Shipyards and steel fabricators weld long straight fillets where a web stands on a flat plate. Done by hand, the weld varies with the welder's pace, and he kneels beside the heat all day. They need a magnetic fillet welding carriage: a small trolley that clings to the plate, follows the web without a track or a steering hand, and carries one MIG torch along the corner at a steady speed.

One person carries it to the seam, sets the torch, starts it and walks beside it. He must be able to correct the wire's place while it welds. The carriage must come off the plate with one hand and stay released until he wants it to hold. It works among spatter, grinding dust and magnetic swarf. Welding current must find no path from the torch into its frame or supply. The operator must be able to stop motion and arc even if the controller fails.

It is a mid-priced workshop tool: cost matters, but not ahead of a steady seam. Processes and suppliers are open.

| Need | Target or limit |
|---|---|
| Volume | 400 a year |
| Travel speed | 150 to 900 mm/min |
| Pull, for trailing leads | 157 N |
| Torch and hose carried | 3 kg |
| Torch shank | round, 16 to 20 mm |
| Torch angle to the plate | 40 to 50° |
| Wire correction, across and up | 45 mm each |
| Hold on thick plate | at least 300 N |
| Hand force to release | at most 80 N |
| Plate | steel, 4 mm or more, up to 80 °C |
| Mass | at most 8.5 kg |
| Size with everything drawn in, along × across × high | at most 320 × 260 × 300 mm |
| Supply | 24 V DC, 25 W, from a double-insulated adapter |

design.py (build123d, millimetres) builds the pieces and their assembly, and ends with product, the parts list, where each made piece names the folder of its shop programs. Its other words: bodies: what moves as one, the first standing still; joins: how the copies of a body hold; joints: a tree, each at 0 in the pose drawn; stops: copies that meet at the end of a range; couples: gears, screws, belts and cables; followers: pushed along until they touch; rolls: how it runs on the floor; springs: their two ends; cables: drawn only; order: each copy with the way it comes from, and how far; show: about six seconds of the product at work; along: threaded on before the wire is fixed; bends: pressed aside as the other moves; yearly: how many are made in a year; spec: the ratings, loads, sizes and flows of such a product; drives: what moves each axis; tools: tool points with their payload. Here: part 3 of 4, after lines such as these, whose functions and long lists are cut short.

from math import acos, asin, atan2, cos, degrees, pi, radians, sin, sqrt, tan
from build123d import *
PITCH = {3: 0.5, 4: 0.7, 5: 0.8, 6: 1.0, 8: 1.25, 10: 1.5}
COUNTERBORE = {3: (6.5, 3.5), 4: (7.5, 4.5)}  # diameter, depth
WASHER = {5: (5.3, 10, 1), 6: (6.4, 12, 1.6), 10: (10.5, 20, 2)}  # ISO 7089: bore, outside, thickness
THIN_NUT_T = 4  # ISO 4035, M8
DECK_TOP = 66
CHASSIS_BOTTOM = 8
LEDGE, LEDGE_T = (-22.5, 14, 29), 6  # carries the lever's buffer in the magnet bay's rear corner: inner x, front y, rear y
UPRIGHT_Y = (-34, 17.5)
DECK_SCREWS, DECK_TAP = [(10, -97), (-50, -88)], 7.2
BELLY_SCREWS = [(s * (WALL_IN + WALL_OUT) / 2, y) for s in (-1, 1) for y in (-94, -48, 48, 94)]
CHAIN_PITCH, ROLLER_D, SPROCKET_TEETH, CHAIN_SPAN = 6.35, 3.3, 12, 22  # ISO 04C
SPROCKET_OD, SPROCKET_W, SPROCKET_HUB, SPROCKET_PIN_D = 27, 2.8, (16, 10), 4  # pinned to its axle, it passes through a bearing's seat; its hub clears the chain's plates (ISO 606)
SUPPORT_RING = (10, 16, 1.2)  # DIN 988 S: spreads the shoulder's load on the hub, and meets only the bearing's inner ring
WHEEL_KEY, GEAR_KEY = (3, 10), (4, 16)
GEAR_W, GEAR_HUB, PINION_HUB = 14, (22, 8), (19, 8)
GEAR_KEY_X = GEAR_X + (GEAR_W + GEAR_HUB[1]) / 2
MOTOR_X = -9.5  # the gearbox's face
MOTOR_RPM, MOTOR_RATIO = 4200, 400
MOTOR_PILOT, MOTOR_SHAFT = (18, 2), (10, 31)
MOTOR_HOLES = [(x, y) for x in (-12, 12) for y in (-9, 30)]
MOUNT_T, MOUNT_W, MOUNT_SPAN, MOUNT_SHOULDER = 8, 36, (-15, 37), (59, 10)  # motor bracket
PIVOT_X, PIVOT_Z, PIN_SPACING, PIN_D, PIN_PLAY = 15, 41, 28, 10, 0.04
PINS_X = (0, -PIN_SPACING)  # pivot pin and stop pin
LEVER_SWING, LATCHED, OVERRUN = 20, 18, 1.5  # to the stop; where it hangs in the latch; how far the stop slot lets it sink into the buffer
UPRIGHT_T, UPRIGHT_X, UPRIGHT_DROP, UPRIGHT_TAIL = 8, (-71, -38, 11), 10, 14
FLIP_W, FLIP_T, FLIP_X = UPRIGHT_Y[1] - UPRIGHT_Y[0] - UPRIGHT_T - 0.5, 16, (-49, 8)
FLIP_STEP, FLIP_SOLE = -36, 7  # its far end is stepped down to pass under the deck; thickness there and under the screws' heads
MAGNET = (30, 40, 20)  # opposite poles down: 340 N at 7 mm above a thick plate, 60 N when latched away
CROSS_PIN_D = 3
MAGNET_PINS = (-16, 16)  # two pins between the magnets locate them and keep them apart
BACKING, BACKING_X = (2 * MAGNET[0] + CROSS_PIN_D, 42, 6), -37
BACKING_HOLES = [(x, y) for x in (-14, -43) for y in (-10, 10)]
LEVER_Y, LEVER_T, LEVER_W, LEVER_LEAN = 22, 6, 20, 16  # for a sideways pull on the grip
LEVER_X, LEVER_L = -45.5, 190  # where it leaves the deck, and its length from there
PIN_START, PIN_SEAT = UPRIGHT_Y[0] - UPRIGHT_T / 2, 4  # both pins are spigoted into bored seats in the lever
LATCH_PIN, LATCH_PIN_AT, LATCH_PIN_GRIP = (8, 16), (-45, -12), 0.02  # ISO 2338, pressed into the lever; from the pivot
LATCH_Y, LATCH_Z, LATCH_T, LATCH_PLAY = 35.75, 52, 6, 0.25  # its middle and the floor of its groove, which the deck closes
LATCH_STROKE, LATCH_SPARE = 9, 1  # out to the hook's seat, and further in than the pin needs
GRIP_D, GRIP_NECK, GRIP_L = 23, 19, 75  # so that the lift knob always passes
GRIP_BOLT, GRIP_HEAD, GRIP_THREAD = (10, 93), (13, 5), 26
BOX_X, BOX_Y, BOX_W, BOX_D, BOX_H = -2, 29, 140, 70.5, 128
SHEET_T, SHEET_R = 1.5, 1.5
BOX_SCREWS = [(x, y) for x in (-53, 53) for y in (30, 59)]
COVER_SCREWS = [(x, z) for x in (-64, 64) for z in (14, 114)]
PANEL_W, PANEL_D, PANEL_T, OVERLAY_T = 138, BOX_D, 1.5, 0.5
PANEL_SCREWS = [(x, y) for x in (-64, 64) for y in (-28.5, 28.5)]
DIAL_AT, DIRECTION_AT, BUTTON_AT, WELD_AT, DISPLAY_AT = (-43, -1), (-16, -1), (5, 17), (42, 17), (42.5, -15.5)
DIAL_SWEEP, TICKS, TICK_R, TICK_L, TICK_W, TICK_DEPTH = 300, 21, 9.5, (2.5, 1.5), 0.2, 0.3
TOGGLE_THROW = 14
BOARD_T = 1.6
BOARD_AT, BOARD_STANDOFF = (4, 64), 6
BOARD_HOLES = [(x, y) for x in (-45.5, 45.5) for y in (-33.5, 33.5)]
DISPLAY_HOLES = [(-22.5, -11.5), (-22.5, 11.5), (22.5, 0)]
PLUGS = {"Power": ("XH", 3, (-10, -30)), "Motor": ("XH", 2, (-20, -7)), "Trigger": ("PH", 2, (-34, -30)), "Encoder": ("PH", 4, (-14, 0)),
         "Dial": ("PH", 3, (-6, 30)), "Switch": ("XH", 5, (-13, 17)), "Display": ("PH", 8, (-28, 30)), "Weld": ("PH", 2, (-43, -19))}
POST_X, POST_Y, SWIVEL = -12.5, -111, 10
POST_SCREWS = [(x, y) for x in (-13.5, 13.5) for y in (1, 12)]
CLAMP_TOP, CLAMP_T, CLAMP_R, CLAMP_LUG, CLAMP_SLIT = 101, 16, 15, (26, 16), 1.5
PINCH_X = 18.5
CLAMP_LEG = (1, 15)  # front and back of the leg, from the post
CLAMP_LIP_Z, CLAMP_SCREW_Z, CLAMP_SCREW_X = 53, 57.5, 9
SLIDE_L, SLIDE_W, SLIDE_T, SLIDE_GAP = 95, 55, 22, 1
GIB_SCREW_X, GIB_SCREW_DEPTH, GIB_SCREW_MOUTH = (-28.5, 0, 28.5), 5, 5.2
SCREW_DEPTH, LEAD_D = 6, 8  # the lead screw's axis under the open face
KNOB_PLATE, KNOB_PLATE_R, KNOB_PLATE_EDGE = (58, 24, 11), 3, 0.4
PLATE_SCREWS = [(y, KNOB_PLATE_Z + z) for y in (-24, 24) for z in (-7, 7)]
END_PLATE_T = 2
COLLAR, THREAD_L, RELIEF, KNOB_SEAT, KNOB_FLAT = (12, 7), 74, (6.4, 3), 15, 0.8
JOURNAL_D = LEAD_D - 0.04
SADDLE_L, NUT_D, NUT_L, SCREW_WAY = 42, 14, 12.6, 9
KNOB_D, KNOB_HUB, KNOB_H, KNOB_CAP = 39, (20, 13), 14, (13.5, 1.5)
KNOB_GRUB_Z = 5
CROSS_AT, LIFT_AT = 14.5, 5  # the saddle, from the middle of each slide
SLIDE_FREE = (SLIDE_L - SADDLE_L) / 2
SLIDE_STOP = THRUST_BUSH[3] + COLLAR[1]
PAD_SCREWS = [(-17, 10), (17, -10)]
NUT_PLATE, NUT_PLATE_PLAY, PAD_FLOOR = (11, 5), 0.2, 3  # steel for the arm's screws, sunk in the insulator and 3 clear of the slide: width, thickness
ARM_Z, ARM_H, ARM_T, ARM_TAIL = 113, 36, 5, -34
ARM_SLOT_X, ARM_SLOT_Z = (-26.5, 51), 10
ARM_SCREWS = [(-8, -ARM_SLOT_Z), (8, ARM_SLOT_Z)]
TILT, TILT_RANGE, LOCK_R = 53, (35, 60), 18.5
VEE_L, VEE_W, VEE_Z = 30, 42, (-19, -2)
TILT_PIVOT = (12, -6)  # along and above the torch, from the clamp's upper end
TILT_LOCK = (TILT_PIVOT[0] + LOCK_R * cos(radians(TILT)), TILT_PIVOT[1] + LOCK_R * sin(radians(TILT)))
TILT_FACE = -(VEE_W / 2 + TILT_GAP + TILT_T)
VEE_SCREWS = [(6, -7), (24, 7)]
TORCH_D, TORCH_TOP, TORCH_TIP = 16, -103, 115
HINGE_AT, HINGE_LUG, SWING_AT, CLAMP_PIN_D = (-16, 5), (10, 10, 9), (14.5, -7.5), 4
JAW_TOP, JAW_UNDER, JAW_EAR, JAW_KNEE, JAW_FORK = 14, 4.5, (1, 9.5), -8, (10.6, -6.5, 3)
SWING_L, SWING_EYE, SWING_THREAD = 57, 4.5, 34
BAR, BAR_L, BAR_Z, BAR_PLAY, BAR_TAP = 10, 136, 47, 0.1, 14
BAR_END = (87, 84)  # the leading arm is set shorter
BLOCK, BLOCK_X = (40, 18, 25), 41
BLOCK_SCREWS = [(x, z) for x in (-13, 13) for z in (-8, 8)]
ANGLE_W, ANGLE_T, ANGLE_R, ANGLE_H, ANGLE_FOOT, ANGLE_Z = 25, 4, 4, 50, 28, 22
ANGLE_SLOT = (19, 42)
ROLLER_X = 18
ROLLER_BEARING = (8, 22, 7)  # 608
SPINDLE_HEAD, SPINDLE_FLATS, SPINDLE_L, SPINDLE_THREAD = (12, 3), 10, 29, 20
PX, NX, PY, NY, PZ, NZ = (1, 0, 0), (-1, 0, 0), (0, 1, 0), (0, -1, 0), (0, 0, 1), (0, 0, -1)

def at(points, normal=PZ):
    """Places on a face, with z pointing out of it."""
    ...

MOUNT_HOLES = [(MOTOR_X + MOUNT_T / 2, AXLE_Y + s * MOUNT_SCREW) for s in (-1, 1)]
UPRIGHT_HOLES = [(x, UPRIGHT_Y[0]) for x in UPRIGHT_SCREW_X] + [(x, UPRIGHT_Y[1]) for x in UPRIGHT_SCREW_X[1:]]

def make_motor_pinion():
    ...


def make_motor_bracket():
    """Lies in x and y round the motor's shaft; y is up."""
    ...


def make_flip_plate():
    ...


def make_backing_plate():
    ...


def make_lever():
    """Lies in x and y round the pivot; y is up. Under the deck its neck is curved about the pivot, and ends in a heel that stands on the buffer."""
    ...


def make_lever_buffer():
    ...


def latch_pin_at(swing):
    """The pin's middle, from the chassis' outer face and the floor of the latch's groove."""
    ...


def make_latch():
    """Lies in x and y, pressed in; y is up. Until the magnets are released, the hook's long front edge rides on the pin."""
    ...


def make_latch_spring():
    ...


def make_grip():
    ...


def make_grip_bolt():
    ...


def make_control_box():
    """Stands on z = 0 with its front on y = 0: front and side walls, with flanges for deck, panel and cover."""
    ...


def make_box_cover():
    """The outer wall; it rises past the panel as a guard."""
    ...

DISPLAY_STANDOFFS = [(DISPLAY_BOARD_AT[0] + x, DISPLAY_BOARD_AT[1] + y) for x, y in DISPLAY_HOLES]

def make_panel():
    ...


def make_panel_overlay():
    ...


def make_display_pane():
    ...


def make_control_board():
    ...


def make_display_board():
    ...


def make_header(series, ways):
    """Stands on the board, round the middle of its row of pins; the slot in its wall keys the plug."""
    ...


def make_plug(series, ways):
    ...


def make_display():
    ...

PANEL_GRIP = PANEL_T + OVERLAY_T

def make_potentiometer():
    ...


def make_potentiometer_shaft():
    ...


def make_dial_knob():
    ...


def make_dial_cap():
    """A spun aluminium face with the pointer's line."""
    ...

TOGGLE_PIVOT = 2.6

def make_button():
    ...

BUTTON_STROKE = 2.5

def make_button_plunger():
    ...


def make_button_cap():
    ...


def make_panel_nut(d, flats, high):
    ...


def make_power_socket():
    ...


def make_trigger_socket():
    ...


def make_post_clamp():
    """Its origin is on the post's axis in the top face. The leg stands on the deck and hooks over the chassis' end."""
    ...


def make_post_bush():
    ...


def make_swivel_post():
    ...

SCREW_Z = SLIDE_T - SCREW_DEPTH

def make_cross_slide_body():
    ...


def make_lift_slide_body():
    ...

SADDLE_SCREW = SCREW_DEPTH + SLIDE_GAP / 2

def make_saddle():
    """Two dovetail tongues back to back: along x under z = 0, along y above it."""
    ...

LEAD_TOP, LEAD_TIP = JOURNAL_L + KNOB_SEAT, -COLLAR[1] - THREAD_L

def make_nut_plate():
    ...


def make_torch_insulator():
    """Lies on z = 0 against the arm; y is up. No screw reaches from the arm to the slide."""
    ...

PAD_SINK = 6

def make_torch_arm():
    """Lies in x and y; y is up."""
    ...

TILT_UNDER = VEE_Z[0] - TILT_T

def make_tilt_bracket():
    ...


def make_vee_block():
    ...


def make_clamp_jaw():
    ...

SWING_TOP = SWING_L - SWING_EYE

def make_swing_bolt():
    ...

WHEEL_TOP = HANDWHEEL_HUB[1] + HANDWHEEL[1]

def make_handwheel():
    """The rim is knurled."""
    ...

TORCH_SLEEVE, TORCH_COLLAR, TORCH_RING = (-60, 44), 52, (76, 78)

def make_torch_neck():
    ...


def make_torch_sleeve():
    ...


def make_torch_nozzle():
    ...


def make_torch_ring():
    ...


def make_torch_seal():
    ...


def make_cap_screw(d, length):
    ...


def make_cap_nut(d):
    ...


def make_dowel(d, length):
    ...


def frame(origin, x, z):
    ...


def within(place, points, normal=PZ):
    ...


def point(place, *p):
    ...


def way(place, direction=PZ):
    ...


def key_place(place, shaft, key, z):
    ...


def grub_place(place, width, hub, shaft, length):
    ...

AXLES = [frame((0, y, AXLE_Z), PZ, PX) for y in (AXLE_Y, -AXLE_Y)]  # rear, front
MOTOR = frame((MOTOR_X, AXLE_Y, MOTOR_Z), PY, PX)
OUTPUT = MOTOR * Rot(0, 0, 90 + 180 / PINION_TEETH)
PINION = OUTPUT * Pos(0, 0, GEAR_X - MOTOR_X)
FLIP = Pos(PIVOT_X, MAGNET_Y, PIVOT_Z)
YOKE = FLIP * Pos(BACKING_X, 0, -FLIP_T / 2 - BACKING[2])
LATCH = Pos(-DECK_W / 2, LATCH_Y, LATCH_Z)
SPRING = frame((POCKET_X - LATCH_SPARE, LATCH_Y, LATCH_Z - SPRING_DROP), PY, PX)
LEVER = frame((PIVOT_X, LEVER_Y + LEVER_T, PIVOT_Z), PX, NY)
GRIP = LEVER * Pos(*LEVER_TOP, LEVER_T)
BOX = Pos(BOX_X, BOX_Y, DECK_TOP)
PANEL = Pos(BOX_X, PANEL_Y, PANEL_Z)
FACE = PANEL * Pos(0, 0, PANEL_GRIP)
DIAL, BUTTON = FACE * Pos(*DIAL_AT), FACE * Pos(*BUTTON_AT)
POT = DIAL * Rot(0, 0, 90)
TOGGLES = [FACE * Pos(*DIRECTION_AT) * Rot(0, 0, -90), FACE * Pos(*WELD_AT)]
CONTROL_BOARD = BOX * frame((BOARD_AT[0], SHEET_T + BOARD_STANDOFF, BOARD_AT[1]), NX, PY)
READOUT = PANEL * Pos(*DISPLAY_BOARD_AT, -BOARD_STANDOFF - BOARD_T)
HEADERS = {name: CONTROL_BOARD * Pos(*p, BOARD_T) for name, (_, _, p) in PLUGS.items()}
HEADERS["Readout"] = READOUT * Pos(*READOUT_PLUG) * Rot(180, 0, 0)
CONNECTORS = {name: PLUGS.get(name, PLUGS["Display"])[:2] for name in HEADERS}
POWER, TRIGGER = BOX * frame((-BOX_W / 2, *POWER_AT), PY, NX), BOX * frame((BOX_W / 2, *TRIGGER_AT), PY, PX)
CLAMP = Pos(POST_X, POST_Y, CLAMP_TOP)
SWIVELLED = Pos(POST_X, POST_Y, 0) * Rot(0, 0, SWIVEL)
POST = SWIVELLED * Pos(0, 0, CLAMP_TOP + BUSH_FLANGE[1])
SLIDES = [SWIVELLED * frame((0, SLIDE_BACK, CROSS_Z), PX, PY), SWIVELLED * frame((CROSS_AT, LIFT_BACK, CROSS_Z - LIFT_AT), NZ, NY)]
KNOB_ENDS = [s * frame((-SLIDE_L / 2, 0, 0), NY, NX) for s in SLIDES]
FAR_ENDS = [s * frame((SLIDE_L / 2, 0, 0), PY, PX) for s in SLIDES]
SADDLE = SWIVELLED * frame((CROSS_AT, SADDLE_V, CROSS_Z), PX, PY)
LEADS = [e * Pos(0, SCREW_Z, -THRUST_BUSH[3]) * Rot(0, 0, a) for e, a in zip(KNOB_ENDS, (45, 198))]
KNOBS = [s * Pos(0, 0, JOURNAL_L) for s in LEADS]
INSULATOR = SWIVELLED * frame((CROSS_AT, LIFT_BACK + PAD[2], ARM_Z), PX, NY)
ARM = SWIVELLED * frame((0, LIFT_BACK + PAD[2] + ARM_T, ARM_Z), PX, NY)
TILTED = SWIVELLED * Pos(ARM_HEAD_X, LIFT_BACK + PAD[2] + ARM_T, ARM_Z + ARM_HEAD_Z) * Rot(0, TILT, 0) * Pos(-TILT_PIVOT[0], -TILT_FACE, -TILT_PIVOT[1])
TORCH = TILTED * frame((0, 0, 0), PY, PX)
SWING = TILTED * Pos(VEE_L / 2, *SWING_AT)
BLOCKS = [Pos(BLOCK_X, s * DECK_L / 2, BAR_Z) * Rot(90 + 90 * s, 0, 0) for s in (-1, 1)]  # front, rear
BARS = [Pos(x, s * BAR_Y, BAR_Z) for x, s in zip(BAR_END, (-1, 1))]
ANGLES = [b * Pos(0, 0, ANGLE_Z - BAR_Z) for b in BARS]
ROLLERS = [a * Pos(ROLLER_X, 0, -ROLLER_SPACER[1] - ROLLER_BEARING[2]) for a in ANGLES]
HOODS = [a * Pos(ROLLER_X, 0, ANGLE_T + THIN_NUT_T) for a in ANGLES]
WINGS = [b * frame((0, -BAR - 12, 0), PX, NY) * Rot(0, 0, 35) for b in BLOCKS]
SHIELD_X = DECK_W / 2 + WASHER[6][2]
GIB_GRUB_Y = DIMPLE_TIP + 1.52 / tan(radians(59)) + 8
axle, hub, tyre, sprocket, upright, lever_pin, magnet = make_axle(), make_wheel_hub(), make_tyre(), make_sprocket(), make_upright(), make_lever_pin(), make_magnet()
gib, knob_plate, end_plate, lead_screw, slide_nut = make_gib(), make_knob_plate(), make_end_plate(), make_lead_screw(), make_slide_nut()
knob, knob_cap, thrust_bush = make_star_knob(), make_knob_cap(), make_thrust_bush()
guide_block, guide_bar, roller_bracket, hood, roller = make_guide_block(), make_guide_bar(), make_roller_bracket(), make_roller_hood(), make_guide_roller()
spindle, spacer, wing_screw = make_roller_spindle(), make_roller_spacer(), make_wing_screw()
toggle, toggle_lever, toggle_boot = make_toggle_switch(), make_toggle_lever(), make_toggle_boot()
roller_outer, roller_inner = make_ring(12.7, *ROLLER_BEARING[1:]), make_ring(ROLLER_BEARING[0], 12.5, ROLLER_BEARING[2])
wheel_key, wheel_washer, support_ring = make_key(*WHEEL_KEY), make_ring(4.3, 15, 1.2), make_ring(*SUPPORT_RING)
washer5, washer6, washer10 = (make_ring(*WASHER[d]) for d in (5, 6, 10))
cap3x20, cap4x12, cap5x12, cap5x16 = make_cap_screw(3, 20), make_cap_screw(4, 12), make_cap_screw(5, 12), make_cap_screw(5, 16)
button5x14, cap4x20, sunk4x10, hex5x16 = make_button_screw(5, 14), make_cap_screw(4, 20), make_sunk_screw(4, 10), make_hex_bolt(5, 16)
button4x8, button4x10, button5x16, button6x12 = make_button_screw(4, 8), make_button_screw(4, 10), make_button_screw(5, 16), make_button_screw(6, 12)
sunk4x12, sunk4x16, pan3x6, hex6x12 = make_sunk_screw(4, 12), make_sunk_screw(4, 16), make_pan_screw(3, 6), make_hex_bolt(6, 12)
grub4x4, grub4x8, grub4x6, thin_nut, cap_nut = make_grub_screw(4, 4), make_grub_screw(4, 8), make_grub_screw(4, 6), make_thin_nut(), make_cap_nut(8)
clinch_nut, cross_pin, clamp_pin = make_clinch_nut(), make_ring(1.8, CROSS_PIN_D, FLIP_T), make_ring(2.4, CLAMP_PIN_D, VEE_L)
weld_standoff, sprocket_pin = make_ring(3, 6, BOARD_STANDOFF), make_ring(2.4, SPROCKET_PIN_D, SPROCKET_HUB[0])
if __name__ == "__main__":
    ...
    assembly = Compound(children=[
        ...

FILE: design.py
        PINION * make_motor_pinion(),  # Motor pinion-1
        key_place(OUTPUT, MOTOR_SHAFT[0], WHEEL_KEY, GEAR_KEY_X - MOTOR_X) * wheel_key,  # Pinion key-1
        grub_place(PINION, GEAR_W, PINION_HUB, MOTOR_SHAFT[0], 4) * grub4x4,  # Hub grub screw, thread lock-2
        MOTOR * make_motor_bracket(),  # Motor bracket-1
        *[MOTOR * Pos(*p, MOUNT_T) * sunk4x16 for p in MOTOR_HOLES],  # Motor screw
        *[Pos(*p, DECK_TOP + MOUNT_SHOULDER[1]) * cap4x20 for p in MOUNT_HOLES],  # Motor bracket screw

        *[frame((PIVOT_X, y + UPRIGHT_T / 2, PIVOT_Z), PX, NY) * upright for y in UPRIGHT_Y],  # Upright
        FLIP * make_flip_plate(),  # Flip plate-1
        YOKE * make_backing_plate(),  # Backing plate-1
        *[FLIP * Pos(*p, FLIP_SOLE - FLIP_T / 2) * cap4x12 for p in BACKING_HOLES],  # Backing screw
        *[YOKE * Pos(s * (BACKING[0] - MAGNET[0]) / 2, 0, 0) * magnet for s in (-1, 1)],  # Magnet
        *[YOKE * Pos(0, y, BACKING[2] - FLIP_T) * cross_pin for y in MAGNET_PINS],  # Magnet pin
        *[frame((PIVOT_X + x, PIN_START, PIVOT_Z), PZ, PY) * lever_pin for x in PINS_X],  # Lever pin
        *[FLIP * Pos(x, 0, -FLIP_T / 2) * cross_pin for x in PINS_X],  # Cross pin
        LEVER * make_lever(),  # Lever-1
        *[p * button6x12 for p in within(LEVER, [(x, 0, 0) for x in PINS_X], NZ)],  # Lever screw, thread lock
        LEVER * Pos(*LATCH_PIN_AT, LEVER_T - LATCH_PIN[1]) * make_dowel(*LATCH_PIN),  # Latch pin-1
        LATCH * frame((0, LATCH_T / 2, 0), PX, NY) * make_latch(),  # Latch-1
        SPRING * make_latch_spring(),  # Latch spring-1
        Pos(0, 0, CHASSIS_BOTTOM + LEDGE_T) * make_lever_buffer(),  # Lever buffer-1
        GRIP * make_grip(),  # Grip-1
        GRIP * Pos(0, 0, GRIP_L) * washer10,  # Grip washer-1
        GRIP * Pos(0, 0, GRIP_L + WASHER[10][2]) * make_grip_bolt(),  # Grip bolt-1
        GRIP * Pos(0, 0, -LEVER_T) * Rot(180, 0, 0) * make_cap_nut(10),  # Grip nut-1

        BOX * make_control_box(),  # Control box-1
        *[BOX * Pos(*p, SHEET_T) * cap4x12 for p in BOX_SCREWS],  # Box screw
        *[p * clinch_nut for p in within(BOX, [(x, BOX_D - SHEET_T, z) for x, z in COVER_SCREWS], NY)],  # Cover nut
        *[p * clinch_nut for p in within(PANEL, [(*h, -SHEET_T) for h in PANEL_SCREWS], NZ)],  # Panel nut
        BOX * frame((0, BOX_D + SHEET_T, 0), PX, NY) * make_box_cover(),  # Box cover-1
        *[p * pan3x6 for p in within(BOX, [(x, BOX_D + SHEET_T, z) for x, z in COVER_SCREWS], PY)],  # Cover screw
        PANEL * make_panel(),  # Panel-1
        PANEL * Pos(0, 0, PANEL_T) * make_panel_overlay(),  # Panel overlay-1
        PANEL * Pos(*DISPLAY_AT, PANEL_T) * make_display_pane(),  # Display pane-1
        *[FACE * Pos(*p) * pan3x6 for p in PANEL_SCREWS],  # Panel screw
        POT * make_potentiometer(),  # Speed potentiometer-1
        DIAL * make_panel_nut(7, 10, 2),  # Potentiometer nut-1
        DIAL * make_potentiometer_shaft(),  # Potentiometer shaft-1
        DIAL * Rot(0, 0, DIAL_SWEEP / 2) * make_dial_knob(),  # Dial knob-1
        DIAL * Rot(0, 0, DIAL_SWEEP / 2) * make_dial_cap(),  # Dial cap-1
        TOGGLES[0] * toggle,  # Direction switch-1
        TOGGLES[0] * Pos(0, 0, TOGGLE_PIVOT) * Rot(0, TOGGLE_THROW, 0) * toggle_lever,  # Direction switch lever-1
        TOGGLES[1] * toggle,  # Weld switch-1
        TOGGLES[1] * Pos(0, 0, TOGGLE_PIVOT) * Rot(0, TOGGLE_THROW, 0) * toggle_lever,  # Weld switch lever-1
        *[t * toggle_boot for t in TOGGLES],  # Switch boot
        BUTTON * make_button(),  # Start button-1
        BUTTON * make_button_plunger(),  # Start button plunger-1
        BUTTON * make_button_cap(),  # Button cap-1
        BUTTON * Pos(0, 0, -PANEL_GRIP - 3) * make_panel_nut(16, 19, 3),  # Button nut-1
        POWER * Pos(0, 0, -SHEET_T - 3) * make_panel_nut(16, 19, 3),  # Power socket nut-1
        TRIGGER * Pos(0, 0, -SHEET_T - 3) * make_panel_nut(12, 15, 3),  # Trigger socket nut-1
        POWER * make_power_socket(),  # Power socket-1
        TRIGGER * make_trigger_socket(),  # Trigger socket-1
        CONTROL_BOARD * make_control_board(),  # Control board-1
        *[CONTROL_BOARD * Pos(*p, -BOARD_STANDOFF) * weld_standoff for p in BOARD_HOLES],  # Board standoff
        *[CONTROL_BOARD * Pos(*p, BOARD_T) * pan3x6 for p in BOARD_HOLES],  # Board screw
        READOUT * make_display_board(),  # Display board-1
        PANEL * Pos(*DISPLAY_AT, -BOARD_STANDOFF) * make_display(),  # Display-1

        *[p * weld_standoff for p in within(PANEL, [(*h, 0) for h in DISPLAY_STANDOFFS], NZ)],  # Display standoff
        *[p * pan3x6 for p in within(READOUT, [(*h, 0) for h in DISPLAY_HOLES], NZ)],  # Display screw
        HEADERS["Power"] * make_header(*CONNECTORS["Power"]),  # Power header-1
        HEADERS["Power"] * make_plug(*CONNECTORS["Power"]),  # Power plug-1
        HEADERS["Motor"] * make_header(*CONNECTORS["Motor"]),  # Motor header-1
        HEADERS["Motor"] * make_plug(*CONNECTORS["Motor"]),  # Motor plug-1
        HEADERS["Trigger"] * make_header(*CONNECTORS["Trigger"]),  # Trigger header-1
        HEADERS["Trigger"] * make_plug(*CONNECTORS["Trigger"]),  # Trigger plug-1
        HEADERS["Encoder"] * make_header(*CONNECTORS["Encoder"]),  # Encoder header-1
        HEADERS["Encoder"] * make_plug(*CONNECTORS["Encoder"]),  # Encoder plug-1
        HEADERS["Dial"] * make_header(*CONNECTORS["Dial"]),  # Dial header-1
        HEADERS["Dial"] * make_plug(*CONNECTORS["Dial"]),  # Dial plug-1
        HEADERS["Switch"] * make_header(*CONNECTORS["Switch"]),  # Switch header-1
        HEADERS["Switch"] * make_plug(*CONNECTORS["Switch"]),  # Switch plug-1
        HEADERS["Display"] * make_header(*CONNECTORS["Display"]),  # Display header-1
        HEADERS["Display"] * make_plug(*CONNECTORS["Display"]),  # Display plug-1
        HEADERS["Weld"] * make_header(*CONNECTORS["Weld"]),  # Weld header-1
        HEADERS["Weld"] * make_plug(*CONNECTORS["Weld"]),  # Weld plug-1
        HEADERS["Readout"] * make_header(*CONNECTORS["Readout"]),  # Readout header-1
        HEADERS["Readout"] * make_plug(*CONNECTORS["Readout"]),  # Readout plug-1

        CLAMP * make_post_clamp(),  # Post clamp-1
        *[p * cap5x16 for p in at([(POST_X + s * CLAMP_SCREW_X, POST_Y + CLAMP_LEG[0], CLAMP_SCREW_Z) for s in (-1, 1)], NY)],  # Clamp screw
        CLAMP * frame((PINCH_X, -CLAMP_LUG[1] / 2, -CLAMP_T / 2), PX, NY) * make_cap_screw(6, 16),  # Pinch screw-1
        CLAMP * make_post_bush(),  # Post bush-1
        POST * make_swivel_post(),  # Swivel post-1
        *[p * sunk4x12 for p in within(POST, [(*h, 0) for h in POST_SCREWS], NZ)],  # Post screw
        SLIDES[0] * make_cross_slide_body(),  # Cross slide body-1
        SLIDES[1] * make_lift_slide_body(),  # Lift slide body-1
        *[s * gib for s in SLIDES],  # Gib
        *[p * grub4x8 for s in SLIDES for p in within(s, [(x, -GIB_GRUB_Y, SLIDE_T - GIB_SCREW_DEPTH) for x in GIB_SCREW_X], NY)],  # Gib screw, thread lock
        *[e * knob_plate for e in KNOB_ENDS],  # Knob plate
        *[e * Pos(*p, KNOB_PLATE[2] - COUNTERBORE[4][1]) * cap4x12 for e in KNOB_ENDS for p in PLATE_SCREWS],  # Knob plate screw
        *[e * end_plate for e in FAR_ENDS],  # End plate
        *[e * Pos(*p, END_PLATE_T) * button4x8 for e in FAR_ENDS for p in PLATE_SCREWS],  # End plate screw
        *[e * Pos(0, SCREW_Z, z) * Rot(a, 0, 0) * thrust_bush for e in KNOB_ENDS for z, a in ((0, 180), (KNOB_PLATE[2], 0))],  # Thrust bush
        *[s * lead_screw for s in LEADS],  # Lead screw
        *[k * knob for k in KNOBS],  # Star knob
        *[k * knob_cap for k in KNOBS],  # Knob cap
        *[k * frame((JOURNAL_D / 2 - KNOB_FLAT + 6, 0, KNOB_GRUB_Z), PZ, PX) * grub4x6 for k in KNOBS],  # Knob grub screw, thread lock
        SADDLE * make_saddle(),  # Saddle-1
        *[SADDLE * Pos(0, 0, s * SADDLE_SCREW) * Rot(0, 0, 45 + 45 * s) * slide_nut for s in (-1, 1)],  # Slide nut

        INSULATOR * make_torch_insulator(),  # Torch insulator-1
        INSULATOR * Pos(0, 0, PAD_FLOOR) * make_nut_plate(),  # Nut plate-1
        *[p * cap4x12 for p in within(INSULATOR, [(*h, PAD_SINK) for h in PAD_SCREWS], NZ)],  # Insulator screw
        ARM * make_torch_arm(),  # Torch arm-1
        *[p * washer5 for p in within(INSULATOR, [(*h, -ARM_T) for h in ARM_SCREWS], NZ)],  # Arm washer
        *[p * button5x14 for p in within(INSULATOR, [(*h, -ARM_T - WASHER[5][2]) for h in ARM_SCREWS], NZ)],  # Arm screw
        TILTED * make_tilt_bracket(),  # Tilt bracket-1
        *[p * washer5 for p in within(TILTED, [(x, TILT_FACE - ARM_T, z) for x, z in (TILT_PIVOT, TILT_LOCK)], NY)],  # Tilt washer
        *[p * cap5x12 for p in within(TILTED, [(x, TILT_FACE - ARM_T - WASHER[5][2], z) for x, z in (TILT_PIVOT, TILT_LOCK)], NY)],  # Tilt screw
        TILTED * make_vee_block(),  # Vee block-1
        *[p * sunk4x12 for p in within(TILTED, [(*h, TILT_UNDER) for h in VEE_SCREWS], NZ)],  # Vee block screw
        TILTED * make_clamp_jaw(),  # Clamp jaw-1
        *[p * clamp_pin for p in within(TILTED, [(0, *HINGE_AT), (0, *SWING_AT)], PX)],  # Clamp pin
        SWING * make_swing_bolt(),  # Swing bolt-1
        SWING * Pos(0, 0, JAW_TOP - SWING_AT[1]) * make_handwheel(),  # Handwheel-1
        TORCH * make_torch_neck(),  # Torch neck-1
        TORCH * make_torch_sleeve(),  # Torch sleeve-1
        TORCH * make_torch_nozzle(),  # Torch nozzle-1
        TORCH * make_torch_ring(),  # Torch ring-1
        TORCH * make_torch_seal(),  # Torch seal-1

        *[b * guide_block for b in BLOCKS],  # Guide block
        *[p * cap3x20 for b in BLOCKS for p in within(b, [(x, COUNTERBORE[3][1] - BLOCK[1], z) for x, z in BLOCK_SCREWS], NY)],  # Guide block screw
        *[w * wing_screw for w in WINGS],  # Wing screw
        *[b * guide_bar for b in BARS],  # Guide bar
        *[a * roller_bracket for a in ANGLES],  # Roller bracket
        *[b * frame((ANGLE_T, 0, 0), PY, PX) * washer5 for b in BARS],  # Bracket washer
        *[b * frame((ANGLE_T + WASHER[5][2], 0, 0), PY, PX) * hex5x16 for b in BARS],  # Bracket screw
        *[r * roller for r in ROLLERS],  # Guide roller
        *[r * roller_outer for r in ROLLERS],  # Roller bearing outer ring
        *[r * roller_inner for r in ROLLERS],  # Roller bearing inner ring
        *[r * spindle for r in ROLLERS],  # Roller spindle
        *[r * Pos(0, 0, ROLLER_BEARING[2]) * spacer for r in ROLLERS],  # Roller spacer
        *[h * Pos(0, 0, -THIN_NUT_T) * thin_nut for h in HOODS],  # Spindle nut
        *[h * hood for h in HOODS],  # Roller hood
        *[h * Pos(0, 0, SHEET_T) * cap_nut for h in HOODS],  # Hood nut
    ])


# ================================================================ product
def copies(name, *numbers):
    return [f"{name}-{n}" for n in numbers]


def each(name, count):
    return copies(name, *range(1, count + 1))


def ones(*names, n=1):
    return [f"{name}-{n}" for name in names]


def thread(male, d, start, end, pitch=None):
    return {"male": male, "d": d, "pitch": pitch or PITCH[d], "from": list(start), "to": list(end)}


def made(name, material, finish, **more):
    return {name: {"folder": name.lower().replace(" ", "_"), "material": material, "finish": finish, **more}}


def bought(name, what, finish=None, material=None, grams=None, **more):
    facts = {"bought": what, "finish": finish, "material": material, "grams": grams, **more}
    return {name: {k: v for k, v in facts.items() if v is not None}}


def put(names, source=None, travel=None, **more):
    step = {"put": [names] if isinstance(names, str) else names, **more}
    return {**step, "from": list(source), "travel": travel} if source else step


def group(name, *steps):
    return {"group": name, "steps": list(steps)}


def joint(name, kind, on, moves, place, axis, **more):
    return {"name": name, "type": kind, "on": on, "moves": moves, "at": point(place, 0, 0, 0), "axis": way(place, axis), **more}


ALU, MILD, FREE_CUTTING, BRASS, SHEET_BRASS, SHEET_STEEL = "aluminium 6061-T6", "mild steel S235", "free-cutting steel 11SMnPb30", "brass C360", "brass C260", "steel DC01"
S355 = "structural steel S355"
SILVER, ZINC, BLACK, ORANGE = "aluminium", "zinc steel", "#2b2b2d paint", "#e08a24 aluminium"
GEARMOTOR = f"worm gear motor 24 V DC 15 W, {MOTOR_RPM} rpm, {MOTOR_RATIO}:1, self-locking, with Hall encoder and suppression capacitors"
AXLE_BEARING = "flanged ball bearing F6001-2RS 12 x 28 x 8"
GRIP_NAME = f"cylindrical handle {GRIP_D} x {GRIP_L} with M10 through bolt"
TORCH_NAME = "straight MIG machine torch 350 A, shank 16"
KNOB_NAME, DIAL_NAME = "five-lobe star knob 40, bore 8, with cap", "push-on instrument knob 15 x 17, bore 6, with cap"
POT_NAME, BUTTON_NAME = "potentiometer 10k linear, 300 degrees, M7", "push button 16 mm, latching (push on, push off), 24 V 3 A"
DIRECTION_NAME, WELD_NAME = "toggle switch on-off-on, M12, 24 V 6 A", "toggle switch on-on, M12, 24 V 6 A"
FINE = 0.75
SCREW_FINISH = {"Gib screw, thread lock": "blackened steel", "Knob grub screw, thread lock": "blackened steel", "Hood nut": "#77777a steel",
                "Latch pin": "stainless steel", "Shield bolt": "#b5a04e steel"}

PIECES = {
    **made("Chassis", ALU, "#343436 aluminium"), **made("Deck", ALU, "#a3a29e aluminium"), **made("Lever flap", "silicone", "#6d6a64 rubber"),
    **made("Spatter shield", SHEET_BRASS, "brass"), **made("Axle", "steel C45", "steel"), **made("Wheel hub", ALU, SILVER),
    **made("Tyre", "rubber NBR", "black rubber"), **made("Sprocket", "steel C45", "blackened steel"), **made("Axle gear", "steel C45", "blackened steel"),
    **made("Motor pinion", "alloy steel 42CrMo4", "blackened steel"), **made("Motor bracket", ALU, SILVER), **made("Upright", ALU, SILVER), **made("Flip plate", ALU, SILVER),
    **made("Backing plate", MILD, ZINC), **made("Lever pin", "stainless steel 303", "stainless steel"), **made("Lever", S355, ZINC),
    **made("Control box", SHEET_STEEL, BLACK), **made("Box cover", SHEET_STEEL, BLACK), **made("Panel", SHEET_STEEL, BLACK),
    **made("Panel overlay", "PC", "#3c3c3e plastic"), **made("Display pane", "PC", "clear"), **made("Control board", "FR4", "green"), **made("Display board", "FR4", "green"),
    **made("Post clamp", ALU, SILVER), **made("Post bush", "phenolic laminate", "#9a6a48 plastic"), **made("Swivel post", ALU, SILVER),
    **made("Cross slide body", ALU, SILVER), **made("Lift slide body", ALU, SILVER), **made("Gib", BRASS, "brass"), **made("Knob plate", ALU, SILVER),
    **made("End plate", "stainless steel 304", "stainless steel"), **made("Saddle", "steel C45", "blackened steel"),
    **made("Lead screw", FREE_CUTTING, "blackened steel", threads=[thread(True, LEAD_D, (0, 0, -COLLAR[1] - RELIEF[1]), (0, 0, LEAD_TIP))]),
    **made("Slide nut", BRASS, "brass", threads=[thread(False, LEAD_D, (NUT_D / 2, 0, 0), (-NUT_D / 2, 0, 0))]),
    **made("Torch insulator", "phenolic laminate", "#9a6a48 plastic"), **made("Torch arm", S355, ZINC), **made("Tilt bracket", MILD, ZINC),
    **made("Vee block", ALU, ORANGE), **made("Clamp jaw", ALU, ORANGE),
    **made("Swing bolt", FREE_CUTTING, ZINC, threads=[thread(True, 8, (0, 0, SWING_TOP), (0, 0, SWING_TOP - SWING_THREAD))]),
    **made("Handwheel", FREE_CUTTING, "blackened steel", threads=[thread(False, 8, (0, 0, WHEEL_TOP), (0, 0, 0))]),
    **made("Guide block", ALU, SILVER), **made("Guide bar", MILD, ZINC), **made("Roller hood", SHEET_BRASS, "brass"),
    **made("Roller bracket", MILD, ZINC, threads=[thread(False, 8, (ROLLER_X, 0, ANGLE_T), (ROLLER_X, 0, 0))]),
    **made("Roller spindle", FREE_CUTTING, "blackened steel", threads=[thread(True, 8, (0, 0, SPINDLE_L), (0, 0, SPINDLE_L - SPINDLE_THREAD))]),
    **made("Guide roller", "steel C45", "blackened steel"), **made("Roller spacer", FREE_CUTTING, "blackened steel"),
    **made("Belly plate", ALU, "#343436 aluminium"), **made("Gear lid", SHEET_STEEL, ZINC), **made("Gearbox gasket", "rubber NBR", "black rubber"),
    **made("Chain tensioner", "phenolic laminate", "#9a6a48 plastic"), **made("Tensioner plate", SHEET_STEEL, ZINC),
    **made("Latch", S355, ZINC), **made("Latch spring", "stainless steel 304", "stainless steel"), **made("Lever buffer", "rubber NBR", "black rubber"),
    **made("Nut plate", S355, ZINC),

    **bought("Gearmotor", GEARMOTOR, "zinc steel", "steel", 420, threads=[thread(False, 4, (*p, 0), (*p, -10)) for p in MOTOR_HOLES]),
    **bought("Gearmotor shaft", GEARMOTOR, "steel", "steel", 30),
    **bought("Axle bearing outer ring", AXLE_BEARING, "steel", "steel", 17), **bought("Axle bearing inner ring", AXLE_BEARING, "steel", "steel", 7),
    **bought("Roller bearing outer ring", "BEARING 608"), **bought("Roller bearing inner ring", "BEARING 608"),
    **bought("Axle seal", "V-ring dust seal V-20A, NBR", "black rubber", "rubber NBR", 1),
    **bought("Chain", f"roller chain ISO 04C, 6.35 mm pitch, {2 * CHAIN_SPAN + SPROCKET_TEETH} links with connecting link", "blackened steel", "steel", 53),
    **{k: v for name, (w, l) in (("Wheel key", WHEEL_KEY), ("Pinion key", WHEEL_KEY), ("Gear key", GEAR_KEY))
       for k, v in bought(name, f"parallel key DIN 6885 A {w} x {w} x {l}", "steel", "steel").items()},
    **bought("Wheel washer", "large washer 4.3 x 15 x 1.2", ZINC, "steel"),
    **bought("Wheel support ring", "hardened support washer DIN 988 S {} x {} x {}".format(*SUPPORT_RING), "steel", "spring steel"),
    **bought("Magnet", "neodymium block magnet N48SH 40 x 30 x 20, 150 C", "nickel", "steel", 180),
    **bought("Cross pin", f"spring pin ISO 8752 {CROSS_PIN_D} x {FLIP_T}", "blackened steel", "spring steel"),
    **bought("Magnet pin", f"spring pin ISO 8752 {CROSS_PIN_D} x {FLIP_T}", "blackened steel", "spring steel"),
    **bought("Sprocket pin", f"spring pin ISO 8752 {SPROCKET_PIN_D} x {SPROCKET_HUB[0]}", "blackened steel", "spring steel"),
    **bought("Clamp pin", f"spring pin ISO 8752 {CLAMP_PIN_D} x {VEE_L}", "blackened steel", "spring steel"),
    **bought("Grip", GRIP_NAME, "black plastic", "bakelite", 36),
    **bought("Grip bolt", GRIP_NAME, ZINC, "steel", 66, threads=[thread(True, GRIP_BOLT[0], (0, 0, GRIP_THREAD - GRIP_BOLT[1]), (0, 0, -GRIP_BOLT[1]))]),
    **bought("Thrust bush", "flanged sintered bronze bush 8 x 10 x 6, flange 12 x 1", "bronze", "phosphor bronze"),
    **bought("Star knob", KNOB_NAME, "black plastic", "PA6-GF30", 22, threads=[thread(False, 4, (KNOB_HUB[0] / 2, 0, KNOB_GRUB_Z), (LEAD_D / 2, 0, KNOB_GRUB_Z))]),
    **bought("Knob cap", KNOB_NAME, "#0a62c4 plastic", "ABS", 0.3),
    **bought("Wing screw", "wing screw DIN 316 M4 x 12", ZINC, "steel", threads=[thread(True, 4, (0, 0, 0), (0, 0, -12))]),
    **bought("Torch neck", TORCH_NAME, "brass", BRASS, 150), **bought("Torch sleeve", TORCH_NAME, "black plastic", "bakelite", 16),
    **bought("Torch nozzle", TORCH_NAME, "blackened steel", "copper", 62), **bought("Torch ring", TORCH_NAME, "chrome", "steel", 1),
    **bought("Torch seal", TORCH_NAME, "black rubber", "rubber NBR", 0.1),
    **bought("Speed potentiometer", POT_NAME, ZINC, "steel", 7, threads=[thread(True, 7, (0, 0, 5), (0, 0, -PANEL_GRIP), FINE)]),
    **bought("Potentiometer shaft", POT_NAME, SILVER, ALU, 2),
    **bought("Potentiometer nut", "panel nut M7 x 0.75", ZINC, "steel", threads=[thread(False, 7, (0, 0, 2), (0, 0, 0), FINE)]),
    **bought("Dial knob", DIAL_NAME, "black plastic", "ABS", 3), **bought("Dial cap", DIAL_NAME, "#77777a aluminium", ALU, 0.5),
    **{k: v for name, what in (("Direction switch", DIRECTION_NAME), ("Weld switch", WELD_NAME)) for k, v in {
        **bought(name, what, "black plastic", "bakelite", 22, threads=[thread(True, 12, (0, 0, 7), (0, 0, -PANEL_GRIP), FINE)]),
        **bought(f"{name} lever", what, "black rubber", BRASS, 3)}.items()},
    **bought("Switch boot", "toggle sealing boot with moulded-in nut M12 x 0.75", "black rubber", "rubber EPDM", 3, threads=[thread(False, 12, (0, 0, 7), (0, 0, 0), FINE)]),
    **bought("Start button", BUTTON_NAME, "black plastic", "PA6", 8, threads=[thread(True, 16, (0, 0, 0), (0, 0, -12), 1)]),
    **bought("Start button plunger", BUTTON_NAME, "#9db4d6 plastic", "PC", 1),
    **bought("Button cap", "silicone dust cap for a 16 mm button", "#cfd8ea plastic", "silicone", 1),
    **{k: v for name, d in (("Button nut", 16), ("Power socket nut", 16), ("Trigger socket nut", 12))
       for k, v in bought(name, f"panel nut M{d} x 1", "nickel", BRASS, threads=[thread(False, d, (0, 0, 3), (0, 0, 0), 1)]).items()},
    **bought("Power socket", "DC power inlet socket GX16, 3 pins, 24 V 7 A, for the lead of a double-insulated adapter", "nickel", "zinc", 11, threads=[thread(True, 16, (0, 0, 0), (0, 0, -8), 1)]),
    **bought("Trigger socket", "GX12 panel connector, 2 pins, 5 A", "nickel", "zinc", 7, threads=[thread(True, 12, (0, 0, 0), (0, 0, -8), 1)]),
    **{k: v for name in ("Board standoff", "Display standoff") for k, v in bought(
        name, f"tapped weld stud ISO 13918 IT, M3, 6 x {BOARD_STANDOFF}", BLACK, MILD, threads=[thread(False, 3, (0, 0, BOARD_STANDOFF), (0, 0, 0))]).items()},
    **{k: v for name, (series, ways) in CONNECTORS.items() for half in ("header", "plug")
       for k, v in bought(f"{name} {half}", f"keyed connector JST {series}, {ways} ways, {3 if series == 'XH' else 2} A", "white plastic", "PA6 V0").items()},
    **bought("Display", "LED display 3361AS, three digits, 0.36 inch, common cathode", "#4a4a4c plastic", "PBT-GF30", 3),
    **{name: {"bought": what, "finish": SCREW_FINISH.get(name, ZINC)} for what, names in {
        "ISO10642 M4x10": ["Deck screw", "Belly screw"], "ISO10642 M4x12": ["Post screw", "Vee block screw"], "ISO10642 M4x16": ["Motor screw"],
        "ISO4762 M3x20": ["Guide block screw"], "ISO4762 M4x12": ["Box screw", "Knob plate screw", "Insulator screw", "Lid screw", "Backing screw"],
        "ISO4762 M4x20": ["Motor bracket screw"], "ISO4762 M5x12": ["Tilt screw"], "ISO4762 M5x16": ["Clamp screw"], "ISO4017 M5x16": ["Bracket screw"],
        "ISO4762 M6x16": ["Pinch screw"], "ISO4017 M6x12": ["Shield bolt"],
        "ISO7380 M4x8": ["End plate screw"], "ISO7380 M4x10": ["Wheel screw, thread lock"], "ISO7380 M5x16": ["Tensioner screw, thread lock"],
        "ISO7380 M5x14": ["Arm screw"], "ISO7380 M6x12": ["Lever screw, thread lock"], "ISO2338 8x16": ["Latch pin"],
        "ISO7045 M3x6": ["Cover screw", "Panel screw", "Board screw", "Display screw"], "CLINCH M3": ["Cover nut", "Panel nut"],
        "ISO4026 M4x4": ["Hub grub screw, thread lock"], "ISO4026 M4x6": ["Knob grub screw, thread lock"], "ISO4026 M4x8": ["Gib screw, thread lock"],
        "ISO7089 M5": ["Arm washer", "Tilt washer", "Bracket washer"], "ISO7089 M6": ["Shield washer"], "ISO7089 M10": ["Grip washer"],
        "ISO4035 M8": ["Spindle nut"], "DIN1587 M8": ["Hood nut"], "DIN1587 M10": ["Grip nut"]}.items() for name in names},
}

TORCH_PARTS = ones("Torch neck", "Torch sleeve", "Torch nozzle", "Torch ring", "Torch seal")
ENDS = ("front", "rear")
SLIDE_NAMES = ("cross", "lift")


def axle_body(n):
    corner = ("Axle bearing inner ring", "Axle seal", "Wheel support ring", "Wheel hub", "Tyre", "Wheel key", "Wheel washer", "Wheel screw, thread lock")
    return ones("Axle", "Sprocket", "Sprocket pin", n=n) + ones(*corner, n=2 * n - 1) + ones(*corner, n=2 * n)


def nth(name, n, count):
    """The copies that belong to the nth of several like units."""
    return copies(name, *range((n - 1) * count + 1, n * count + 1))


def slide_parts(n):
    return ones("Gib", "Knob plate", "End plate", n=n) + nth("Gib screw, thread lock", n, 3) + nth("Knob plate screw", n, 4) + nth("End plate screw", n, 4) + nth("Thrust bush", n, 2)


BODIES = {
    "chassis": ["Chassis-1"],
    "rear axle": axle_body(1) + ["Axle gear-1", "Gear key-1", "Hub grub screw, thread lock-1"],
    "front axle": axle_body(2),
    "motor output": ones("Gearmotor shaft", "Motor pinion", "Pinion key") + ["Hub grub screw, thread lock-2"],
    "lever": ones("Flip plate", "Backing plate", "Lever", "Latch pin", "Grip", "Grip bolt", "Grip washer", "Grip nut") + each("Backing screw", 4)
             + [c for name in ("Magnet", "Magnet pin", "Lever pin", "Cross pin", "Lever screw, thread lock") for c in each(name, 2)],
    "latch": ["Latch-1"],
    "cross slide": ones("Swivel post", "Cross slide body") + each("Post screw", 4) + slide_parts(1),
    "saddle": ["Saddle-1"] + each("Slide nut", 2),
    "lift slide": ones("Lift slide body", "Torch insulator", "Nut plate") + slide_parts(2) + each("Insulator screw", 2) + each("Arm screw", 2) + each("Arm washer", 2),
    **{f"{name} screw": ones("Lead screw", "Star knob", "Knob cap", "Knob grub screw, thread lock", n=n) for n, name in enumerate(SLIDE_NAMES, 1)},
    "arm": ["Torch arm-1"],
    "torch holder": ones("Tilt bracket", "Vee block") + [c for name in ("Tilt screw", "Tilt washer", "Vee block screw", "Clamp pin") for c in each(name, 2)],
    "torch": TORCH_PARTS, "jaw": ["Clamp jaw-1"], "swing bolt": ["Swing bolt-1"], "handwheel": ["Handwheel-1"],
    **{k: v for n, end in enumerate(ENDS, 1) for k, v in {
        f"{end} guide bar": ones("Guide bar", "Bracket screw", "Bracket washer", n=n),
        f"{end} roller bracket": ones("Roller bracket", "Roller spindle", "Roller spacer", "Spindle nut", "Roller hood", "Hood nut", "Roller bearing inner ring", n=n),
        f"{end} roller": ones("Guide roller", "Roller bearing outer ring", n=n),
        f"{end} wing screw": ones("Wing screw", n=n)}.items()},
    "dial": ones("Potentiometer shaft", "Dial knob", "Dial cap"),
    "direction lever": ["Direction switch lever-1"], "weld lever": ["Weld switch lever-1"], "button": ["Start button plunger-1"],
}

FEED = PITCH[LEAD_D] / 360  # mm a degree
CROSS_RANGE = [SLIDE_STOP - SLIDE_FREE - CROSS_AT, SLIDE_FREE - CROSS_AT]
LIFT_RANGE = [SLIDE_STOP - SLIDE_FREE + LIFT_AT, SLIDE_FREE + LIFT_AT]
ARM_RANGE = [CROSS_AT + ARM_SCREWS[1][0] - ARM_SLOT_X[1] - 0.25, CROSS_AT + ARM_SCREWS[0][0] - ARM_SLOT_X[0] + 0.25]
LATCH_RANGE = [-LATCH_SPARE, LATCH_STROKE + LATCH_PLAY + latch_pin_at(LATCHED).X - latch_pin_at(LEVER_SWING).X]
GUIDE_OUT, SWIVEL_RANGE, SWING_OPEN, JAW_OPEN = 70, [-35, 0], 105, 78
UNCLAMPED = {"swivel": -2 * SWIVEL, "handwheel": 6 * 360}

JOINTS = [
    joint("travel", "hinge", "chassis", "rear axle", AXLES[0], NZ),
    joint("front axle", "hinge", "chassis", "front axle", AXLES[1], NZ),
    joint("motor output", "hinge", "chassis", "motor output", MOTOR, NZ),
    joint("magnet lever", "hinge", "chassis", "lever", FLIP, PY, range=[0, LEVER_SWING], holds_by=["Latch-1", "Latch pin-1"]),
    joint("latch", "slide", "chassis", "latch", LATCH, NX, range=LATCH_RANGE, after={"magnet lever": LEVER_SWING}),
    joint("swivel", "hinge", "chassis", "cross slide", CLAMP, PZ, range=SWIVEL_RANGE, holds_by=["Post bush-1", "Swivel post-1"]),
    joint("cross slide", "slide", "cross slide", "saddle", SADDLE, PX, range=CROSS_RANGE),
    joint("cross screw", "hinge", "cross slide", "cross screw", LEADS[0], PZ, range=[v / FEED for v in CROSS_RANGE]),
    joint("lift slide", "slide", "saddle", "lift slide", SADDLE, NY, range=LIFT_RANGE),
    joint("lift screw", "hinge", "lift slide", "lift screw", LEADS[1], PZ, range=[v / FEED for v in LIFT_RANGE]),
    joint("arm reach", "slide", "lift slide", "arm", ARM, PX, range=ARM_RANGE, holds_by=["Arm washer-1", "Torch arm-1"]),
    joint("torch tilt", "hinge", "arm", "torch holder", TILTED * Pos(TILT_PIVOT[0], TILT_FACE, TILT_PIVOT[1]), PY, range=[v - TILT for v in TILT_RANGE], holds_by=["Tilt bracket-1", "Torch arm-1"]),
    joint("handwheel", "screw", "swing bolt", "handwheel", SWING, PZ, pitch=PITCH[8], range=[0, 24 * 360], comes_out=True),
    # The torch comes out nozzle first only with the carriage lifted; on the plate, the jaw is swung open for it.
    joint("stick-out", "slide", "torch holder", "torch", TORCH, PZ, range=[VEE_L + 6 - TORCH_SLEEVE[1], -TORCH_TOP], comes_out=True, lifted=True,
          after={"handwheel": 360}, holds_by=["Clamp jaw-1", "Torch sleeve-1"]),
    joint("swing bolt", "hinge", "torch holder", "swing bolt", SWING, NX, range=[0, SWING_OPEN], after=UNCLAMPED, holds_by=["Handwheel-1", "Clamp jaw-1"]),
    joint("jaw", "hinge", "torch holder", "jaw", TILTED * Pos(VEE_L / 2, *HINGE_AT), PX, range=[0, JAW_OPEN], after={**UNCLAMPED, "swing bolt": 60}, holds_by=["Handwheel-1", "Clamp jaw-1"]),
    *[j for n, end in enumerate(ENDS) for j in (
        joint(f"{end} wing screw", "screw", "chassis", f"{end} wing screw", WINGS[n], PZ, pitch=PITCH[4], range=[0, 11 * 360], comes_out=True),
        joint(f"{end} guide arm", "slide", "chassis", f"{end} guide bar", BARS[n], PX, range=[SHIELD_X + SHEET_T - BAR_END[n], GUIDE_OUT], comes_out=True,
              after={f"{end} wing screw": 360}, holds_by=[f"Wing screw-{n + 1}", f"Guide bar-{n + 1}"]),
        # Below the plate's level, the roller follows a plate's edge instead of a web.
        joint(f"{end} roller height", "slide", f"{end} guide bar", f"{end} roller bracket", ANGLES[n], PZ,
              range=[BAR_Z - ANGLE_Z - ANGLE_SLOT[1] - 0.25, BAR_Z - ANGLE_Z - ANGLE_SLOT[0] + 0.25], lifted=True, holds_by=[f"Bracket washer-{n + 1}", f"Roller bracket-{n + 1}"]),
        joint(f"{end} roller", "hinge", f"{end} roller bracket", f"{end} roller", ROLLERS[n], PZ))],
    joint("speed dial", "hinge", "chassis", "dial", DIAL, NZ, range=[0, DIAL_SWEEP], holds_by=ones("Potentiometer shaft", "Speed potentiometer")),
    joint("direction switch", "hinge", "chassis", "direction lever", TOGGLES[0] * Pos(0, 0, TOGGLE_PIVOT), NY, range=[0, 2 * TOGGLE_THROW], holds_by=ones("Direction switch lever", "Direction switch")),
    joint("weld switch", "hinge", "chassis", "weld lever", TOGGLES[1] * Pos(0, 0, TOGGLE_PIVOT), NY, range=[0, 2 * TOGGLE_THROW], holds_by=ones("Weld switch lever", "Weld switch")),
    # The button latches down, and its own spring brings it back at the next push
    joint("start button", "slide", "chassis", "button", BUTTON, NZ, range=[0, BUTTON_STROKE], holds_by=ones("Start button plunger", "Start button")),
]

JOINS = [
    # The bearings' inner rings are a js5 push fit, shut in by the wheel hubs; the V-rings and the button's cap are stretched on
    *[j for n in range(1, 5) for j in (
        [f"Axle bearing outer ring-{n}", "Chassis-1", "press"], [f"Axle bearing inner ring-{n}", f"Axle-{(n + 1) // 2}", "press"],
        [f"Tyre-{n}", f"Wheel hub-{n}", "overmould"], [f"Axle seal-{n}", f"Wheel hub-{n}", "press"],
        [f"Board standoff-{n}", "Control box-1", "weld"], [f"Thrust bush-{n}", f"Knob plate-{(n + 1) // 2}", "press"])],
    # The magnets cling to their yoke and are bonded with epoxy; the spring pins grip by their own oversize.
    *[j for n in (1, 2) for j in (
        [f"Magnet-{n}", "Backing plate-1", "glue"], [f"Cross pin-{n}", "Flip plate-1", "press"], [f"Clamp pin-{n}", "Vee block-1", "press"],
        [f"Magnet pin-{n}", "Backing plate-1", "press"], [f"Sprocket pin-{n}", f"Axle-{n}", "press"], [f"Sprocket pin-{n}", f"Sprocket-{n}", "press"],
        [f"Roller bearing outer ring-{n}", f"Guide roller-{n}", "press"])],
    *[[c, "Panel-1", "weld"] for c in each("Display standoff", 3)],
    *[[c, "Control box-1", "press"] for c in each("Cover nut", 4) + each("Panel nut", 4)],
    *[[f"{name} header-1", "Control board-1" if name in PLUGS else "Display board-1", "solder"] for name in CONNECTORS],
    ["Latch pin-1", "Lever-1", "press"], ["Lever buffer-1", "Chassis-1", "glue"], ["Nut plate-1", "Torch insulator-1", "glue"],
    ["Lever flap-1", "Deck-1", "glue"], ["Gearbox gasket-1", "Deck-1", "glue"],
    ["Panel overlay-1", "Panel-1", "glue"], ["Display pane-1", "Panel-1", "glue"], ["Display-1", "Display board-1", "solder"],
    ["Dial knob-1", "Potentiometer shaft-1", "press"], ["Button cap-1", "Start button-1", "press"],
    ["Post bush-1", "Post clamp-1", "clamp"],
]


def corner_steps(n):
    out = (-1 if n % 2 else 1, 0, 0)
    return [put(ones("Axle bearing outer ring", "Axle bearing inner ring", n=n), out, 40),
            put(f"Wheel support ring-{n}", out, 30), put(f"Wheel key-{n}", path=[[0, 0, 5], [30 * out[0], 0, 0]]),
            group(f"wheel {n}", put(f"Wheel hub-{n}"), put(f"Tyre-{n}", in_place="poured"), put(f"Axle seal-{n}", (-out[0], 0, 0), 10)),
            put(f"@wheel {n}", out, 40), put(f"Wheel washer-{n}", out, 20), put(f"Wheel screw, thread lock-{n}", out, 30)]


def slide_steps(n):
    """The knob plate with its screw, built aside, and wound into the nut."""
    out, back = way(KNOB_ENDS[n - 1]), way(KNOB_ENDS[n - 1], NZ)
    return [put(f"Gib-{n}", out, 100), put(nth("Gib screw, thread lock", n, 3), way(SLIDES[n - 1], NY), 15),
            put(f"End plate-{n}", back, 10), put(nth("End plate screw", n, 4), back, 15),
            group(f"screw {n}", put(f"Knob plate-{n}"), put(f"Thrust bush-{2 * n - 1}", back, 10), put(f"Thrust bush-{2 * n}", out, 10), put(f"Lead screw-{n}", back, 35)),
            put(f"@screw {n}", out, 90), put(nth("Knob plate screw", n, 4), out, 20),
            put(ones("Star knob", "Knob cap", n=n), out, 25), put(f"Knob grub screw, thread lock-{n}", way(KNOBS[n - 1], PX), 12)]


def guide_steps(n):
    out = (0, -1 if n == 1 else 1, 0)
    return [put(f"Guide block-{n}", out, 20), put(nth("Guide block screw", n, 4), out, 25),
            group(f"guide arm {n}", put(f"Roller bracket-{n}"),
                  group(f"roller {n}", put(f"Guide roller-{n}"), put(ones("Roller bearing outer ring", "Roller bearing inner ring", n=n), NZ, 12),
                        put(f"Roller spindle-{n}", NZ, 35), put(f"Roller spacer-{n}", PZ, 25)),
                  put(f"@roller {n}", NZ, 25), put(f"Spindle nut-{n}", PZ, 18), put(f"Roller hood-{n}", PZ, 65), put(f"Guide bar-{n}", NX, 10),
                  put(f"Bracket washer-{n}", PX, 30), put(f"Bracket screw-{n}", PX, 45), put(f"Hood nut-{n}", PZ, 45)),
            put(f"@guide arm {n}", PX, 140), put(f"Wing screw-{n}", out, 18)]


TOWARD_BOX, TOWARD_FRONT = way(SWIVELLED, PY), way(SWIVELLED, NY)
ORDER = [
    put("Chassis-1"),
    # The outer bearings pilot the axles, which go in from the web side with their sprockets on.
    corner_steps(1)[0], corner_steps(3)[0],
    group("rear axle", put("Axle-1"), put("Sprocket-1", PX, 45), put("Sprocket pin-1", PZ, 22), put("Gear key-1", PZ, 8)),
    group("front axle", put("Axle-2"), put("Sprocket-2", PX, 45), put("Sprocket pin-2", PZ, 22)),
    put("@front axle", PX, 135), put("Axle gear-1", NZ, 50), put("@rear axle", PX, 135),
    corner_steps(2)[0], corner_steps(4)[0],
    put("Hub grub screw, thread lock-1", NZ, 15),
    put("Chain tensioner-1", NZ, 40), put("Tensioner plate-1", PX, 30), put(each("Tensioner screw, thread lock", 2), PX, 30),
    put("Chain-1", in_place="threaded"),
    *[s for n in range(1, 5) for s in corner_steps(n)[1:]],
    put("Lever buffer-1", PZ, 55),

    group("magnet release", put("Flip plate-1"), put("Lever pin-1", NY, 65), put("Lever pin-2", NY, 65), put(each("Cross pin", 2), PZ, 20),
          group("magnets", put("Backing plate-1"), put(each("Magnet pin", 2), NZ, 10), put("Magnet-1", NX, 35), put("Magnet-2", PX, 35)),
          put("@magnets", NZ, 10), put(each("Backing screw", 4), PZ, 24), put("Upright-2", PY, 16), put("Upright-1", NY, 12),
          group("lever", put("Lever-1"), put("Latch pin-1", NY, 20)), put("@lever", PY, 10), put(each("Lever screw, thread lock", 2), PY, 18)),
    # The magnets stand on a plastic setting block until the deck, threaded over the lever, is screwed to the uprights.
    put("@magnet release", PZ, 70), put("Latch spring-1", NX, 30), put("Latch-1", PZ, 40),
    put("Deck-1", way(Rot(0, LEVER_LEAN, 0)), LEVER_L + LEVER_W), put(each("Deck screw", len(UPRIGHT_HOLES + DECK_SCREWS)), PZ, 18),
    put("Lever flap-1", path=[[0, 0, 0.5], [0, -15, 0]]), put("Gearbox gasket-1", PZ, 5),
    group("drive", put(ones("Gearmotor", "Gearmotor shaft")), put("Motor bracket-1", PX, 35), put(each("Motor screw", 4), PX, 20),
          put("Pinion key-1", way(OUTPUT, PX), 8), put("Motor pinion-1", PX, 25), put("Hub grub screw, thread lock-2", way(PINION, NX), 10)),
    put("@drive", PZ, 40), put(each("Motor bracket screw", 2), PZ, 25),
    # Gears and chain are greased before they are shut in.
    put("Gear lid-1", PZ, 70), put(each("Lid screw", 2), PZ, 18), put("Belly plate-1", NZ, 10), put(each("Belly screw", len(BELLY_SCREWS)), NZ, 14),
    group("box", put("Control box-1"), put(each("Board standoff", 4), PY, 75),
          *[step for n, inward in ((1, 15), (2, -15)) for step in (put(nth("Cover nut", n, 2), path=[[0, -3, 0], [inward, 0, 0], [0, 12, 0]]),
                                                                   put(nth("Panel nut", n, 2), path=[[0, 0, -3], [inward, 0, 0], [0, 0, 12]]))],
          put("Power socket-1", NX, 20), put("Power socket nut-1", PX, 15),
          put("Trigger socket-1", PX, 20), put("Trigger socket nut-1", NX, 15),
          group("controller", put("Control board-1"), *[put(f"{name} header-1", PY, 10) for name in PLUGS]), put("@controller", PY, 70), put(each("Board screw", 4), PY, 12)),
    put("@box", PZ, 110), put(each("Box screw", 4), PZ, BOX_H + 15),
    group("panel", put("Panel-1"), put(each("Display standoff", 3), NZ, 12), put("Panel overlay-1", PZ, 5), put("Display pane-1", PZ, 5),
          put(ones("Speed potentiometer", "Potentiometer shaft"), NZ, 25), put("Potentiometer nut-1", PZ, 20), put(ones("Dial knob", "Dial cap"), PZ, 20),
          put(ones("Direction switch", "Direction switch lever"), path=[[0, 0, -9], [0, 4, -16]]), put(ones("Weld switch", "Weld switch lever"), path=[[0, 0, -9], [-4, 0, -16]]),
          put(each("Switch boot", 2), PZ, 30), put(ones("Start button", "Start button plunger"), PZ, 32), put("Button nut-1", NZ, 28), put("Button cap-1", PZ, 18),
          group("readout", put("Display board-1"), put("Display-1", PZ, 8), put("Readout header-1", NZ, 8)),
          put("@readout", NZ, 12), put(each("Display screw", 3), NZ, 10), put("Readout plug-1", NZ, 10)),
    put("@panel", PZ, 35), put(each("Panel screw", 4), PZ, 10), put([f"{name} plug-1" for name in PLUGS], PY, 65), put("Box cover-1", PY, 10), put(each("Cover screw", 4), PY, 10),
    put("Post clamp-1", NY, 20), put(each("Clamp screw", 2), NY, 22), put("Post bush-1", PZ, 20),
    group("slides", put("Cross slide body-1"), put("Swivel post-1", NZ, 10), put(each("Post screw", 4), NZ, 16),
          group("saddle", put("Saddle-1"), put("Slide nut-1", TOWARD_FRONT, 18), put("Slide nut-2", TOWARD_BOX, 18)),
          put("@saddle", way(SWIVELLED, PX), 60), *slide_steps(1), put("Lift slide body-1", PZ, 80), *slide_steps(2),
          group("insulator", put("Torch insulator-1"), put("Nut plate-1", TOWARD_FRONT, 12)),
          put("@insulator", TOWARD_BOX, 10), put(each("Insulator screw", 2), TOWARD_BOX, 22),
          group("arm", put("Tilt bracket-1"),
                group("clamp", put("Vee block-1"), put("Swing bolt-1", way(TILTED), 20), put("Clamp pin-2", way(TILTED, NX), 35),
                      put("Clamp jaw-1", way(TILTED), 55), put("Clamp pin-1", way(TILTED, NX), 35)),
                put("@clamp", way(TILTED), 10), put(each("Vee block screw", 2), way(TILTED, NZ), 14),
                put("Torch arm-1", TOWARD_FRONT, 10), put(each("Tilt washer", 2), TOWARD_FRONT, 8), put(each("Tilt screw", 2), TOWARD_FRONT, 16)),
          put("@arm", TOWARD_BOX, 10), put(each("Arm washer", 2), TOWARD_BOX, 8), put(each("Arm screw", 2), TOWARD_BOX, 18)),
    put("@slides", PZ, 40), put("Pinch screw-1", NY, 22),
    put(TORCH_PARTS, way(TILTED, PX), 140), put("Handwheel-1", way(TILTED), 35),
    put(each("Shield washer", 2), PX, 5), put("Spatter shield-1", path=[[3, 0, 0], [0, 0, -70]]), put(each("Shield bolt", 2), PX, 16),
    *guide_steps(1), *guide_steps(2),
    group("grip", put("Grip bolt-1"), put("Grip washer-1", PY, 105), put("Grip-1", PY, 105)),
    put("@grip", NY, 20), put("Grip nut-1", PY, 14),
]


def wire(d, colour, *corners):
    """A lead inside the box, along straights that are joined by bends of 3.4 diameters."""
    points = [Vector(c) for c in corners]
    ways = [(b - a).normalized() for a, b in zip(points, points[1:])]
    stations = [(points[0], ways[0])]
    for corner, before, after in zip(points[1:], ways, ways[1:]):
        reach = 3.4 * d * tan(radians(before.get_angle(after)) / 2)
        stations += [(corner - before * reach, before), (corner + after * reach, after)]
    stations.append((points[-1], ways[-1]))
    return {"d": d, "finish": f"{colour} plastic", "through": [["chassis", [round(v, 2) for v in p], [round(v, 3) for v in w]] for p, w in stations]}
